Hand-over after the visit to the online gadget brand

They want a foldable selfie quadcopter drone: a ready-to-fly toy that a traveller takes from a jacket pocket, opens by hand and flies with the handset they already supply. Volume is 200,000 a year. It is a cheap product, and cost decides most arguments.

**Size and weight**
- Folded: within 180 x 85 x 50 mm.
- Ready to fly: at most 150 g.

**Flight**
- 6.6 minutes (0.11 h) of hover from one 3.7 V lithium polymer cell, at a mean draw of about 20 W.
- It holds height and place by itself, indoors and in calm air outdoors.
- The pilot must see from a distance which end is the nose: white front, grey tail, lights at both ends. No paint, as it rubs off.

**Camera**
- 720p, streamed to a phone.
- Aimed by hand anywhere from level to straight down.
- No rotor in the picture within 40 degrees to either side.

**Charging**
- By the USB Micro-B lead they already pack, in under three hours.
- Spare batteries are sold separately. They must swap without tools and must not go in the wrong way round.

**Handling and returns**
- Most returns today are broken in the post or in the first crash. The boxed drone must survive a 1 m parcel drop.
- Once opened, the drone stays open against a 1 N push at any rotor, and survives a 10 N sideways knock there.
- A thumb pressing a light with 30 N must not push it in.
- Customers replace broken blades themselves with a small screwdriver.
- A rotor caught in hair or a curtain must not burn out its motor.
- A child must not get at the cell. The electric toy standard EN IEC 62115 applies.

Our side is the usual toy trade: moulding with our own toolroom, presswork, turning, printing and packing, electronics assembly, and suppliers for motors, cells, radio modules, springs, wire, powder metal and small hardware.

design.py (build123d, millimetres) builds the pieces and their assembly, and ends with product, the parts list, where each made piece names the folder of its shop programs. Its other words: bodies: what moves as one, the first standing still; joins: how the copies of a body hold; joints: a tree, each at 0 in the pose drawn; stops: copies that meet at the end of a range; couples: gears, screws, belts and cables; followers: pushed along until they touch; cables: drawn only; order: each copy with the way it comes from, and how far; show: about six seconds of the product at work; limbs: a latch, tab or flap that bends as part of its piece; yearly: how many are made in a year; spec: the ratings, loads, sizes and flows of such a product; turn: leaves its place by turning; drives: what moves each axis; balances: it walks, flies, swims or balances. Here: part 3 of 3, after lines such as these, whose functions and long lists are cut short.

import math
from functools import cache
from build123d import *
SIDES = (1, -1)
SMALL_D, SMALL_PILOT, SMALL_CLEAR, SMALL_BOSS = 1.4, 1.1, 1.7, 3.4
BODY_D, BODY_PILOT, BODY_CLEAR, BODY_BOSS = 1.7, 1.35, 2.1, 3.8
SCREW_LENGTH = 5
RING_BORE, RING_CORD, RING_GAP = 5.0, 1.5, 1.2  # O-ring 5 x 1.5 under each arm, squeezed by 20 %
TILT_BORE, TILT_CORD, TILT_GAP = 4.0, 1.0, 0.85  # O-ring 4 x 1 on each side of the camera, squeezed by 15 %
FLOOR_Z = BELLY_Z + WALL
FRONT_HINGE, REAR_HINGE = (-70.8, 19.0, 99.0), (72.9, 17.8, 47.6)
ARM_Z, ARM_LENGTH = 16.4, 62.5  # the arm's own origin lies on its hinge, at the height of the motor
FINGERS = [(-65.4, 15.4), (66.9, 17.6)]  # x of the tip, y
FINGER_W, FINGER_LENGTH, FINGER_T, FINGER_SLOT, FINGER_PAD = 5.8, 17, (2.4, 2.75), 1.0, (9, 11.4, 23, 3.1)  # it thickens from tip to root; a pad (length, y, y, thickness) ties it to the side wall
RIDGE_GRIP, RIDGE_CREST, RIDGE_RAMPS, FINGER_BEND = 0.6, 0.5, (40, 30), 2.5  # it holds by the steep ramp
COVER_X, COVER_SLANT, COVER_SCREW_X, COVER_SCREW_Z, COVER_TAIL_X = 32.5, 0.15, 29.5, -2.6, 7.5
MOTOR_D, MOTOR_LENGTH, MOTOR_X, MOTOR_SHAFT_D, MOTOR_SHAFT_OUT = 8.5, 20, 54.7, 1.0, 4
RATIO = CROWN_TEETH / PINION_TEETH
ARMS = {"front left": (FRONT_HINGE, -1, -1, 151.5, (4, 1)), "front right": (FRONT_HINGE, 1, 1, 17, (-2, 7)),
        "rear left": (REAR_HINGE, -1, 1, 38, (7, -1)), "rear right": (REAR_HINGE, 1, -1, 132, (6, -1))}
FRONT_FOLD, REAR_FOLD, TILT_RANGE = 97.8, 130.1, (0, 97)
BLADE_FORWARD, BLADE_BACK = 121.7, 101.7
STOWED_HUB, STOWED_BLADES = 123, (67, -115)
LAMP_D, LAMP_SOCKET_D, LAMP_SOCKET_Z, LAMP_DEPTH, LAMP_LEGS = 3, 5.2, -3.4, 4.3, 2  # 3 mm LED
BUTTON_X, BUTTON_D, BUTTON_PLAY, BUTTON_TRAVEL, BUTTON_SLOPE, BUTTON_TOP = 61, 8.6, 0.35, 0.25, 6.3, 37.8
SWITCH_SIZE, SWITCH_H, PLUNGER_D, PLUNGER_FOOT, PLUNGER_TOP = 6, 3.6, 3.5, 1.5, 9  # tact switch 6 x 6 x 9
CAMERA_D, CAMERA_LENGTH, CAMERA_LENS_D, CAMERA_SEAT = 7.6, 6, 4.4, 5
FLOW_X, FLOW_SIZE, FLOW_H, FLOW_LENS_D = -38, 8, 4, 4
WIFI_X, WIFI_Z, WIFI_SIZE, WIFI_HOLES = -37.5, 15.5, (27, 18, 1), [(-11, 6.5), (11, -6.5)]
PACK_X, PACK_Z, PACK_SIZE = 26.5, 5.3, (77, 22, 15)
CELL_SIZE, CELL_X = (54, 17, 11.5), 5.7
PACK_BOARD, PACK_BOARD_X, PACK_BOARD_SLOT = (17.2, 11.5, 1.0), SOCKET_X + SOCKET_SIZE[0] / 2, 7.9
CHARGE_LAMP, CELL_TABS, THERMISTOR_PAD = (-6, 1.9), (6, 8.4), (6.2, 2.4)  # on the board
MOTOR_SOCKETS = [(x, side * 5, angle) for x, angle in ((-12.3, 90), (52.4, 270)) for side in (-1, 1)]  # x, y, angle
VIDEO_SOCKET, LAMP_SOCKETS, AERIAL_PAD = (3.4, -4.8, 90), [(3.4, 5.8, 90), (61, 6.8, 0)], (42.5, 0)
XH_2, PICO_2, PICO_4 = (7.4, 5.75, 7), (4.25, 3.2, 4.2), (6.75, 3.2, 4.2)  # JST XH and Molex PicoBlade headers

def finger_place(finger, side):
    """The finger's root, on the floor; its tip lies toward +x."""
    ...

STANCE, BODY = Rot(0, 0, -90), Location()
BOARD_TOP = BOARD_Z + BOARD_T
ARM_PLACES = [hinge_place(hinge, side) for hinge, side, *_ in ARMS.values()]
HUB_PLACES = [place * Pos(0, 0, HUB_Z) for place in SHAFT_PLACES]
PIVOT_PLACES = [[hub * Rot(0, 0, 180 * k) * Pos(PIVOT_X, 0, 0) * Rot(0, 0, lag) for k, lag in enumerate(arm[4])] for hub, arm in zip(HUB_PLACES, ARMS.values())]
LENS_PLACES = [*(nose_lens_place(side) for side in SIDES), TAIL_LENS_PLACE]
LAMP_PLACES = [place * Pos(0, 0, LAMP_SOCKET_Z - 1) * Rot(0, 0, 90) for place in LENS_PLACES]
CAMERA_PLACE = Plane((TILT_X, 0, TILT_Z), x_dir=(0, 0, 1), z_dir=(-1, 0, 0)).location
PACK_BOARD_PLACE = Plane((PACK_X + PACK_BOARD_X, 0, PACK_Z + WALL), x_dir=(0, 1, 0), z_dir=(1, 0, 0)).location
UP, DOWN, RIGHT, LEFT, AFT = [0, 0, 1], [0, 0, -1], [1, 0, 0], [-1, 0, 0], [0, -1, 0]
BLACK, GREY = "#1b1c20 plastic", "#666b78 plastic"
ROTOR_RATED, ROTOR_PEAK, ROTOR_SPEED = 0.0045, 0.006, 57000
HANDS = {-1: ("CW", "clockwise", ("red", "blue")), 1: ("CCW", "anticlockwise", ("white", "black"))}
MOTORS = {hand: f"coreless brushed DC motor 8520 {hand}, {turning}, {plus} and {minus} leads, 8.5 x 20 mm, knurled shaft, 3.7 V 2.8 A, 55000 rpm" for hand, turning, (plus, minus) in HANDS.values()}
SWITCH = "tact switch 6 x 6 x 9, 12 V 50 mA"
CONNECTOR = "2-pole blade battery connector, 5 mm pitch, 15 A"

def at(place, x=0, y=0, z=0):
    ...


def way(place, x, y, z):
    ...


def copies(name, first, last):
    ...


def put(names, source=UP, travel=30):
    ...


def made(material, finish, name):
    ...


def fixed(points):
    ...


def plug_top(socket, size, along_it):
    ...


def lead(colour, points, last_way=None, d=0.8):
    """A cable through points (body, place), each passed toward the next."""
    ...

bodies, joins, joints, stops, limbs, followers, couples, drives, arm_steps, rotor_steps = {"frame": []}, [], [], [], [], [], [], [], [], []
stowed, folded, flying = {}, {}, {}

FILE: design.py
for n, (name, (hinge, side, sense, hub_angle, lags)) in enumerate(ARMS.items(), 1):
    place, hub, front = ARM_PLACES[n - 1], HUB_PLACES[n - 1], hinge is FRONT_HINGE
    arm_body, motor_body, rotor_body = f"{name} arm", f"{name} motor", f"{name} rotor"
    hand, first = HANDS[sense][0], 1 if front else 3
    arm_copy, can, armature = (f"{piece} {hand}-{1 if front else 2}" for piece in ("Arm", "Motor can", "Motor rotor"))
    blades = copies(f"Blade {hand}", first, first + 1)
    cap_screws, cover_screws, cotter = copies("Small screw", 2 * n - 1, 2 * n), copies("Small screw", 3 * n + 6, 3 * n + 8), f"Small screw-{n + 20}"
    bodies[arm_body] = [arm_copy, f"Arm cover-{n}", can, f"Bush-{n}", f"Bush-{n + 4}", *cover_screws]
    bodies[motor_body] = [armature, f"Pinion-{n}"]
    bodies[rotor_body] = [f"Rotor shaft-{n}", f"Crown gear-{n}", f"Thrust washer-{n}", f"Hub-{n}", f"Hub cap-{n}", cotter, *cap_screws]
    joins += [[f"Bush-{n}", arm_copy, "press"], [f"Bush-{n + 4}", f"Arm cover-{n}", "press"], [f"Pinion-{n}", armature, "press"],
              [f"Crown gear-{n}", f"Rotor shaft-{n}", "press"], [f"Hub-{n}", f"Rotor shaft-{n}", "press"],
              [f"Arm cover-{n}", arm_copy, "snap"]]

    # to fold an arm, its hub is set aslant and both blades are laid along it, one lapping the other, leading edges toward the body
    fold = -side * FRONT_FOLD if front else side * REAR_FOLD
    hub_turn = (side * hinge[2] - sense * STOWED_HUB + 90 * (sense + 1) - hub_angle + 180) % 360 - 180
    stow = {rotor_body: hub_turn, **{f"{name} blade {k}": -sense * angle - lag for k, angle, lag in zip((1, 2), STOWED_BLADES[::-sense], lags)}}
    stowed |= stow
    folded[arm_body], flying[rotor_body] = fold, sense * 1800
    joints += [{"name": arm_body, "type": "hinge", "on": "frame", "moves": arm_body, "at": at(place), "axis": UP, "range": sorted((0, fold)), "after": stow, "holds_by": [arm_copy, "Hull-1"]},
               {"name": rotor_body, "type": "hinge", "on": arm_body, "moves": rotor_body, "at": at(place, ARM_LENGTH), "axis": UP},
               {"name": motor_body, "type": "hinge", "on": arm_body, "moves": motor_body, "at": at(place, MOTOR_X), "axis": way(place, 1, 0, 0)}]
    stops += [{"joint": arm_body, "at": end, "between": [arm_copy, "Hull-1"]} for end in (0, fold)]
    # detent and ring together hold the open arm against about 2 N at its pod, and the ring's friction holds it folded
    finger = finger_place(FINGERS[not front], side)
    corners = [(finger * Pos(x, y * (FINGER_W + FINGER_SLOT) / 2, z)).position for x, y, z in ((0, -1, -FINGER_T[1] - 0.2), (FINGER_LENGTH + FINGER_SLOT / 2, 1, 1.2))]
    limbs.append({"name": f"{name} detent", "of": "Hull-1", "box": [list(map(pick, *corners)) for pick in (min, max)], "at": at(finger, 0, 0, -FINGER_T[1] / 2), "axis": way(finger, 0, 1, 0), "range": [0, FINGER_BEND]})
    followers.append({"joint": f"{name} detent", "between": [f"{name} detent", arm_copy], "toward": -1})
    # the blades swing freely: the spin flings them out and holds them there
    for k, (blade, pivot, lag) in enumerate(zip(blades, PIVOT_PLACES[n - 1], lags), 1):
        bodies[f"{name} blade {k}"] = [blade]
        ends = (sense * BLADE_FORWARD - lag, -sense * BLADE_BACK - lag)
        joints.append({"name": f"{name} blade {k}", "type": "hinge", "on": rotor_body, "moves": f"{name} blade {k}", "at": at(pivot), "axis": UP, "range": sorted(ends), "holds_by": "load"})
        stops += [{"joint": f"{name} blade {k}", "at": end, "between": [blade, f"Hub-{n}"]} for end in ends]
    couples.append({"follows": motor_body, "drive": rotor_body, "ratio": RATIO, "between": [f"Pinion-{n}", f"Crown gear-{n}"]})
    drives.append({"joint": rotor_body, "by": [can, armature], "rated": ROTOR_RATED, "peak": ROTOR_PEAK, "speed": ROTOR_SPEED, "brake": False})

    arm_steps += [
        {"group": f"{name} motor", "steps": [{"put": [can, armature]}, put(f"Pinion-{n}", way(place, 1, 0, 0), 6)]},
        {"group": f"{name} shaft", "steps": [{"put": [f"Rotor shaft-{n}"]}, put(f"Crown gear-{n}", UP, 22), put(f"Thrust washer-{n}", UP, 14)]},
        {"group": f"{name} cover", "steps": [{"put": [f"Arm cover-{n}"]}, put(f"Bush-{n + 4}", UP, 12)]},
        {"group": arm_body, "steps": [{"put": [arm_copy]}, put(f"Bush-{n}", DOWN, 14), put(f"@{name} shaft", DOWN, 24), put(f"@{name} motor", DOWN, 12), put(f"@{name} cover", DOWN, 12), put(cover_screws, DOWN, 12)]},
        put(f"Friction ring-{n}", UP, 22), put(f"@{arm_body}", UP, 25), put(f"Hinge screw-{n}", UP, 15)]
    rotor_steps += [put(f"Hub-{n}", UP, 15), put(cotter, way(hub, 0, -1, 0), 8), put(blades, UP, 15), put(f"Hub cap-{n}", UP, 10), put(cap_screws, UP, 10)]

bodies["camera"] = ["Camera holder-1", "Camera-1", "Camera ring-1", "Camera ring-2"]
bodies["button"] = ["Power button-1", "Switch plunger-1"]
# the foam sticks to the deck and lies on the barometer with its bare face, the cell is held by double-sided tape, and the lid's weld is ultrasonic
joins += [["Camera-1", "Camera holder-1", "glue"], ["Flow camera-1", "Hull-1", "glue"], ["Power button-1", "Switch plunger-1", "press"],
          ["Power switch-1", "Flight board-1", "solder"], ["Battery plug-1", "Flight board-1", "solder"], ["Barometer foam-1", "Deck-1", "glue"],
          ["Lamp-1", "Nose lens-1", "glue"], ["Lamp-2", "Nose lens-2", "glue"], ["Lamp-3", "Tail lens-1", "glue"],
          ["Battery cell-1", "Battery case-1", "glue"], ["Battery socket-1", "Pack board-1", "solder"], ["Charge socket-1", "Pack board-1", "solder"],
          ["Battery lid-1", "Battery case-1", "weld"], ["Battery case-1", "Hull-1", "snap"]]
SOCKETS, PLUGS = ([*copies(f"Motor {part}", 1, 4), *copies(f"Lamp {part}", 1, 2), f"Video {part}-1"] for part in ("socket", "plug"))
# each plug is held by the friction lock of its socket, and pulls out by hand
joins += [*([socket, "Flight board-1", "solder"] for socket in SOCKETS), *([plug, socket, "press"] for plug, socket in zip(PLUGS, SOCKETS))]
# both camera rings rub, on the hull's saddles and on the clamp; the switch's own dome returns the button and sets its rest
joints += [{"name": "camera tilt", "type": "hinge", "on": "frame", "moves": "camera", "at": at(CAMERA_PLACE), "axis": LEFT, "range": list(TILT_RANGE), "holds_by": ["Camera ring-1", "Hull-1"]},
           {"name": "button", "type": "slide", "on": "frame", "moves": "button", "at": at(BODY, BUTTON_X, 0, BOARD_TOP + SWITCH_H), "axis": DOWN, "range": [0, BUTTON_TRAVEL], "holds_by": ["Power switch-1", "Switch plunger-1"]}]
stops += [*({"joint": "camera tilt", "at": end, "between": ["Camera holder-1", "Hull-1"]} for end in TILT_RANGE),
          {"joint": "button", "at": BUTTON_TRAVEL, "between": ["Switch plunger-1", "Power switch-1"]}]

# Supply: the cell gives 3.7 V, 6.4 A in hover and 11.6 A at peak, through the pack's board and the blade connector to the flight board's two planes.
#   Charging (5 V, 0.36 A, 2.2 hours and the slow end): the pack's micro-USB inlet feeds its charger, which reads the cell's thermistor and lights a lamp.
#   Motors (4 x 2.8 A at peak): low-side MOSFETs Q1 to Q4, sockets J2 to J5 with plus on pin 1, a pair of leads through each arm.
#     The controller reads each motor's back EMF between pulses, and stops all four when one rotor is blocked.
#   Video (3.7 V, 0.35 A): switched by Q6, socket J6, a four-core harness that also carries the flow data; the module feeds both cameras by ribbons.
#   Lamps (3.7 V, 3 x 10 mA): Q8, sockets J7 and J8, with the anodes' red leads on pin 1.
#   Logic (2.8 V, 40 mA): Q5 and U5, for the controller, inertial sensor, barometer and receiver.
#   The power button wakes the controller, and the stop button is on the handset; in sleep and reset the gates' pull-downs hold the motors off.
cables = []
for (name, (hinge, side, sense, *_)), place, socket in zip(ARMS.items(), ARM_PLACES, MOTOR_SOCKETS):
    for w, colour in zip((-1, 1), HANDS[sense][2]):
        # both leads leave the root on its dog's side, which faces the body over the whole fold
        channel = [(17, 2.2, -1.4), (8, 2.2, -3), (5.2, 3.8, -3.9), (4.7, 6.2, -3.8), (3.4, 7.4, -1.2), (0.4, 7.4, 1.2), (-2.8, 6.9, 2.4)]
        in_arm = [(MOTOR_X - MOTOR_LENGTH, 1.2 * w, 0), (COVER_SCREW_X, 2.8 * w, 0), *((x, -sense * y, z + 0.45 * w) for x, y, z in channel)]
        if hinge is FRONT_HINGE:
            in_body = [(-65.4, 12.2, 21), (-63, 8.4, 24.4), (-60, 4, 26.8), (-55, 2.8, 28.2), (-47, 4.4, 30.4), (-32, 8.2, 33.6), (-21, 8.9, 35.6), (-15.5, 7.4, 37.6)]
        else:
            in_body = [(66.8, 11, 20.5), (65.4, 11.2, 24.6), (62, 11, 28), (59.6, 9.6, 32), (56, 8, 35.6)]
        cables.append(lead(colour, [*((f"{name} arm", at(place, *point)) for point in in_arm), *fixed([(x + 0.3 * w, side * y, z + 0.4 * w) for x, y, z in in_body]), plug_top(socket, XH_2, 1.25 * w)], DOWN))
for w, colour in zip((-1, 1), ("red", "black")):
    for side, place in zip(SIDES, LAMP_PLACES):
        run = [(-66, side * 7, 22.5 + w), (-59, side * 1.2, 25 + w / 2), (-22, side * 1.2, 37 + w / 2), (-12, 1.5 + side * 0.6, 39 + w / 2), (0.5, 5 + side * 0.4, 37 + w / 2)]
        cables.append(lead(colour, [("frame", at(place, w * 1.25, 0, -LAMP_LEGS)), *fixed(run), plug_top(LAMP_SOCKETS[0], PICO_2, 0.6 * w)], DOWN, 0.6))
    run = [(69.6, 0, 24.2 + 0.8 * w), (68.8, 2 + 0.3 * w, 29), (66.6, 5.8 + 0.4 * w, 32.6), (63.5, 6.8, 33.4 + 0.3 * w)]
    cables.append(lead(colour, [("frame", at(LAMP_PLACES[2], w * 1.25, 0, -LAMP_LEGS)), *fixed(run), plug_top(LAMP_SOCKETS[1], PICO_2, 0.6 * w)], DOWN, 0.6))
# the cell's two nickel tabs, 3 wide, and its thermistor's lead are soldered to the pack's board before both go into the case
cell_end = PACK_X + CELL_X - CELL_SIZE[0] / 2 - (PACK_X + PACK_BOARD_X)
for (u, v), rise, colour, d in (*(((w * CELL_TABS[0], CELL_TABS[1]), -4, "silver", 0.15) for w in SIDES), (THERMISTOR_PAD, 1.5, "yellow", 0.5)):
    cables.append(lead(colour, [("frame", at(PACK_BOARD_PLACE, u, v + rise * k, PACK_BOARD[2] + (cell_end - PACK_BOARD[2]) * k)) for k in (1, 0.5, 0)], d=d))
module_top = WIFI_Z + WIFI_SIZE[2]
for k, colour in enumerate(("red", "black", "white", "yellow")):
    w = k - 1.5
    run = [(WIFI_X + 11, 0.5 + 1.25 * w, module_top + 3), (-24.5, 0.7 * w, 26), (-20, 0.7 * w, 33), (-12, 0.7 * w - 0.6, 36.5), (0.5, 0.9 * w - 4, 36)]
    cables.append(lead(colour, [*fixed(run), plug_top(VIDEO_SOCKET, PICO_4, 1.25 * w)], DOWN, 0.6))
cables += [
    lead("#b87333", [("camera", at(CAMERA_PLACE, 0, 0, CAMERA_SEAT - CAMERA_LENGTH)), ("camera", at(CAMERA_PLACE, 1, 0, -4)), *fixed([(-66, 0, 17), (-61, 0, 19.5), (-55, 0, 18), (WIFI_X - 13, 0, module_top + 0.8)])], d=0.3),
    lead("#b87333", fixed([(FLOW_X, FLOW_SIZE / 2, FLOOR_Z + 3.3), (FLOW_X, 8.2, 13), (FLOW_X, 9.45, WIFI_Z + 0.4), (FLOW_X, 8.6, module_top + 0.9)]), d=0.3),
    lead("grey", fixed([(*AERIAL_PAD, BOARD_TOP), (AERIAL_PAD[0] - 1, 0, 31), (36, 0, 33.5), (18, 0, 34)]), d=0.7),  # quarter-wave aerial, whose far end is free
]

product = {
    "name": "Folding camera quadcopter (toy drone)",
    "yearly": 200000,
    "pieces": {
        **{name: made("ABS", BLACK, name) for name in ("Hull", "Arm CW", "Arm CCW", "Arm cover", "Camera holder", "Camera clamp", "Battery case", "Battery lid")},
        "Canopy": made("ABS", "#f4f4f8 plastic", "Canopy"),
        **{name: made("ABS", GREY, name) for name in ("Deck", "Power button")},
        **{name: made("PC", "clear", name) for name in ("Nose lens", "Tail lens")},
        **{name: made("PA6", "#2c2d31 plastic", name) for name in ("Hub", "Hub cap", "Blade CW", "Blade CCW")},
        "Pinion": made("PA6", "#e8a040 plastic", "Pinion"),
        "Crown gear": made("acetal (POM)", "white plastic", "Crown gear"),
        "Rotor shaft": made("bolt steel 23MnB4", "steel", "Rotor shaft"),
        "Bush": made("sintered bronze", "bronze", "Bush"),
        "Flight board": made("FR4", "black", "Flight board"),
        "Pack board": made("FR4", "green", "Pack board"),
        "Barometer foam": made("foam", "black foam", "Barometer foam"),
        "Small screw": {"bought": f"TAPPING {SMALL_D}x{SCREW_LENGTH}", "finish": "nickel"},
        "Body screw": {"bought": f"TAPPING {BODY_D}x{SCREW_LENGTH}", "finish": "nickel"},
        "Hinge screw": {"bought": "flanged pan-head tapping screw 1.7 x 5, flange 6.5", "material": "steel", "finish": "nickel", "grams": 0.2,
                        "threads": [{"male": True, "d": BODY_D, "pitch": -0.75, "from": [0, 0, 0], "to": [0, 0, -SCREW_LENGTH]}]},
        "Friction ring": {"bought": f"ORING {RING_BORE:g}x{RING_CORD:g}"},
        "Camera ring": {"bought": f"ORING {TILT_BORE:g}x{TILT_CORD:g}"},
        "Thrust washer": {"bought": "plain washer ISO 7089 1.6 (1.7 x 4 x 0.3)", "material": "steel", "finish": "steel", "grams": 0.03},
        "Lamp": {"bought": "LED lamp 3 mm, 2.8 V 10 mA, with leads", "material": "acrylic", "finish": "clear", "grams": 0.15},
        **{f"Motor can {hand}": {"bought": motor, "material": "steel", "finish": "nickel", "grams": 4.0} for hand, motor in MOTORS.items()},
        **{f"Motor rotor {hand}": {"bought": motor, "material": "copper", "finish": "copper", "grams": 1.0} for hand, motor in MOTORS.items()},
        "Camera": {"bought": "720p camera module with ribbon, 7.6 mm, 2.8 V", "finish": "black glass", "grams": 0.7},
        "Flow camera": {"bought": "optical flow camera module with ribbon, 8 x 8 mm, 2.8 V", "finish": "black plastic", "grams": 0.6},
        "Wi-Fi module": {"bought": "2.4 GHz Wi-Fi video module with antenna, 3.7 V 1.2 W", "material": "FR4", "finish": "#15151a plastic", "grams": 2.6},
        "Power switch": {"bought": SWITCH, "finish": "black plastic", "grams": 0.2},
        "Switch plunger": {"bought": SWITCH, "finish": "black plastic", "grams": 0.1},
        "Battery plug": {"bought": f"{CONNECTOR}, plug", "finish": "brass", "grams": 0.5},
        "Battery socket": {"bought": f"{CONNECTOR}, socket", "finish": "black plastic", "grams": 0.6},
        "Charge socket": {"bought": "USB Micro-B receptacle, 5 V 1.8 A", "finish": "nickel", "grams": 0.2},
        **{f"{name} {part}": {"bought": f"{kind} {word}", "finish": "white plastic", "grams": grams} for part, word in (("socket", "upright header"), ("plug", "crimp plug"))
           for name, kind, grams in (("Motor", "JST XH 2-pole 3 A", 0.2), ("Lamp", "PicoBlade 2-pole 1 A", 0.05), ("Video", "PicoBlade 4-pole 1 A", 0.08))},
        "Battery cell": {"bought": "lithium polymer cell 3.7 V 0.8 Ah 25C with protection circuit and thermistor", "finish": "aluminium", "grams": 17.2},
    },
    "bodies": bodies,
    "joins": joins,
    "joints": joints,
    "stops": stops,
    "limbs": limbs,
    "followers": followers,
    "couples": couples,
    "drives": drives,
    "balances": True,  # it flies
    "cables": cables,
    "order": [
        {"put": ["Hull-1"]},
        {"group": "camera", "steps": [{"put": ["Camera holder-1"]}, put("Camera-1", AFT, 10), put("Camera ring-1", RIGHT, 5), put("Camera ring-2", LEFT, 5)]},
        {**put("@camera"), "turn": {"at": at(CAMERA_PLACE), "axis": LEFT, "angle": 85}},
        put("Camera clamp-1"), put(copies("Body screw", 1, 2)), put("Flow camera-1"), put("Wi-Fi module-1"), put(copies("Body screw", 3, 4)),
        {"group": "board", "steps": [{"put": ["Flight board-1"]}, put(["Power switch-1", "Switch plunger-1"], UP, 10), put("Battery plug-1", DOWN, 10), put(SOCKETS, UP, 10)]},
        put("@board"), put(copies("Body screw", 5, 7)), put("Power button-1", UP, 10),
        *[step for k, (lens_copy, place) in enumerate(zip(("Nose lens-1", "Nose lens-2", "Tail lens-1"), LENS_PLACES), 1)
          for step in ({"group": f"light {k}", "steps": [{"put": [lens_copy]}, put(f"Lamp-{k}", way(place, 0, 0, -1), 8)]}, put(f"@light {k}", UP, 20))],
        *arm_steps,
        put(PLUGS, UP, 12),
        {"group": "top", "steps": [{"put": ["Canopy-1"]}, put("Deck-1", DOWN, 25), put(copies("Body screw", 8, 9), DOWN, 20), put("Barometer foam-1", DOWN, 15)]},
        put("@top"), put(copies("Body screw", 10, 15), DOWN, 35),
        *rotor_steps,
        {"group": "pack board", "steps": [{"put": ["Pack board-1"]}, put(["Battery socket-1", "Charge socket-1"], way(PACK_BOARD_PLACE, 0, 0, -1), 8)]},
        {"group": "pack", "steps": [{"put": ["Battery case-1"]}, put("@pack board", UP, 18), put("Battery cell-1", UP, 18), put("Battery lid-1", UP, 8)]},
        put("@pack", DOWN, 25),
    ],
    "show": [
        {"move": stowed, "seconds": 0.8}, {"move": folded, "seconds": 1.0}, {"move": dict.fromkeys(folded, 0), "seconds": 1.0}, {"move": dict.fromkeys(stowed, 0), "seconds": 0.6},
        {"move": {"button": BUTTON_TRAVEL, "camera tilt": 50}, "seconds": 0.4}, {"move": {"button": 0}, "light": True, "seconds": 0.2}, {"move": flying, "seconds": 2.5, "steady": True},
    ],
    "spec": {"grams": 133, "volts": 3.7, "watts": 24, "run_hours": 0.11, "size": [None, None, 45]},
}
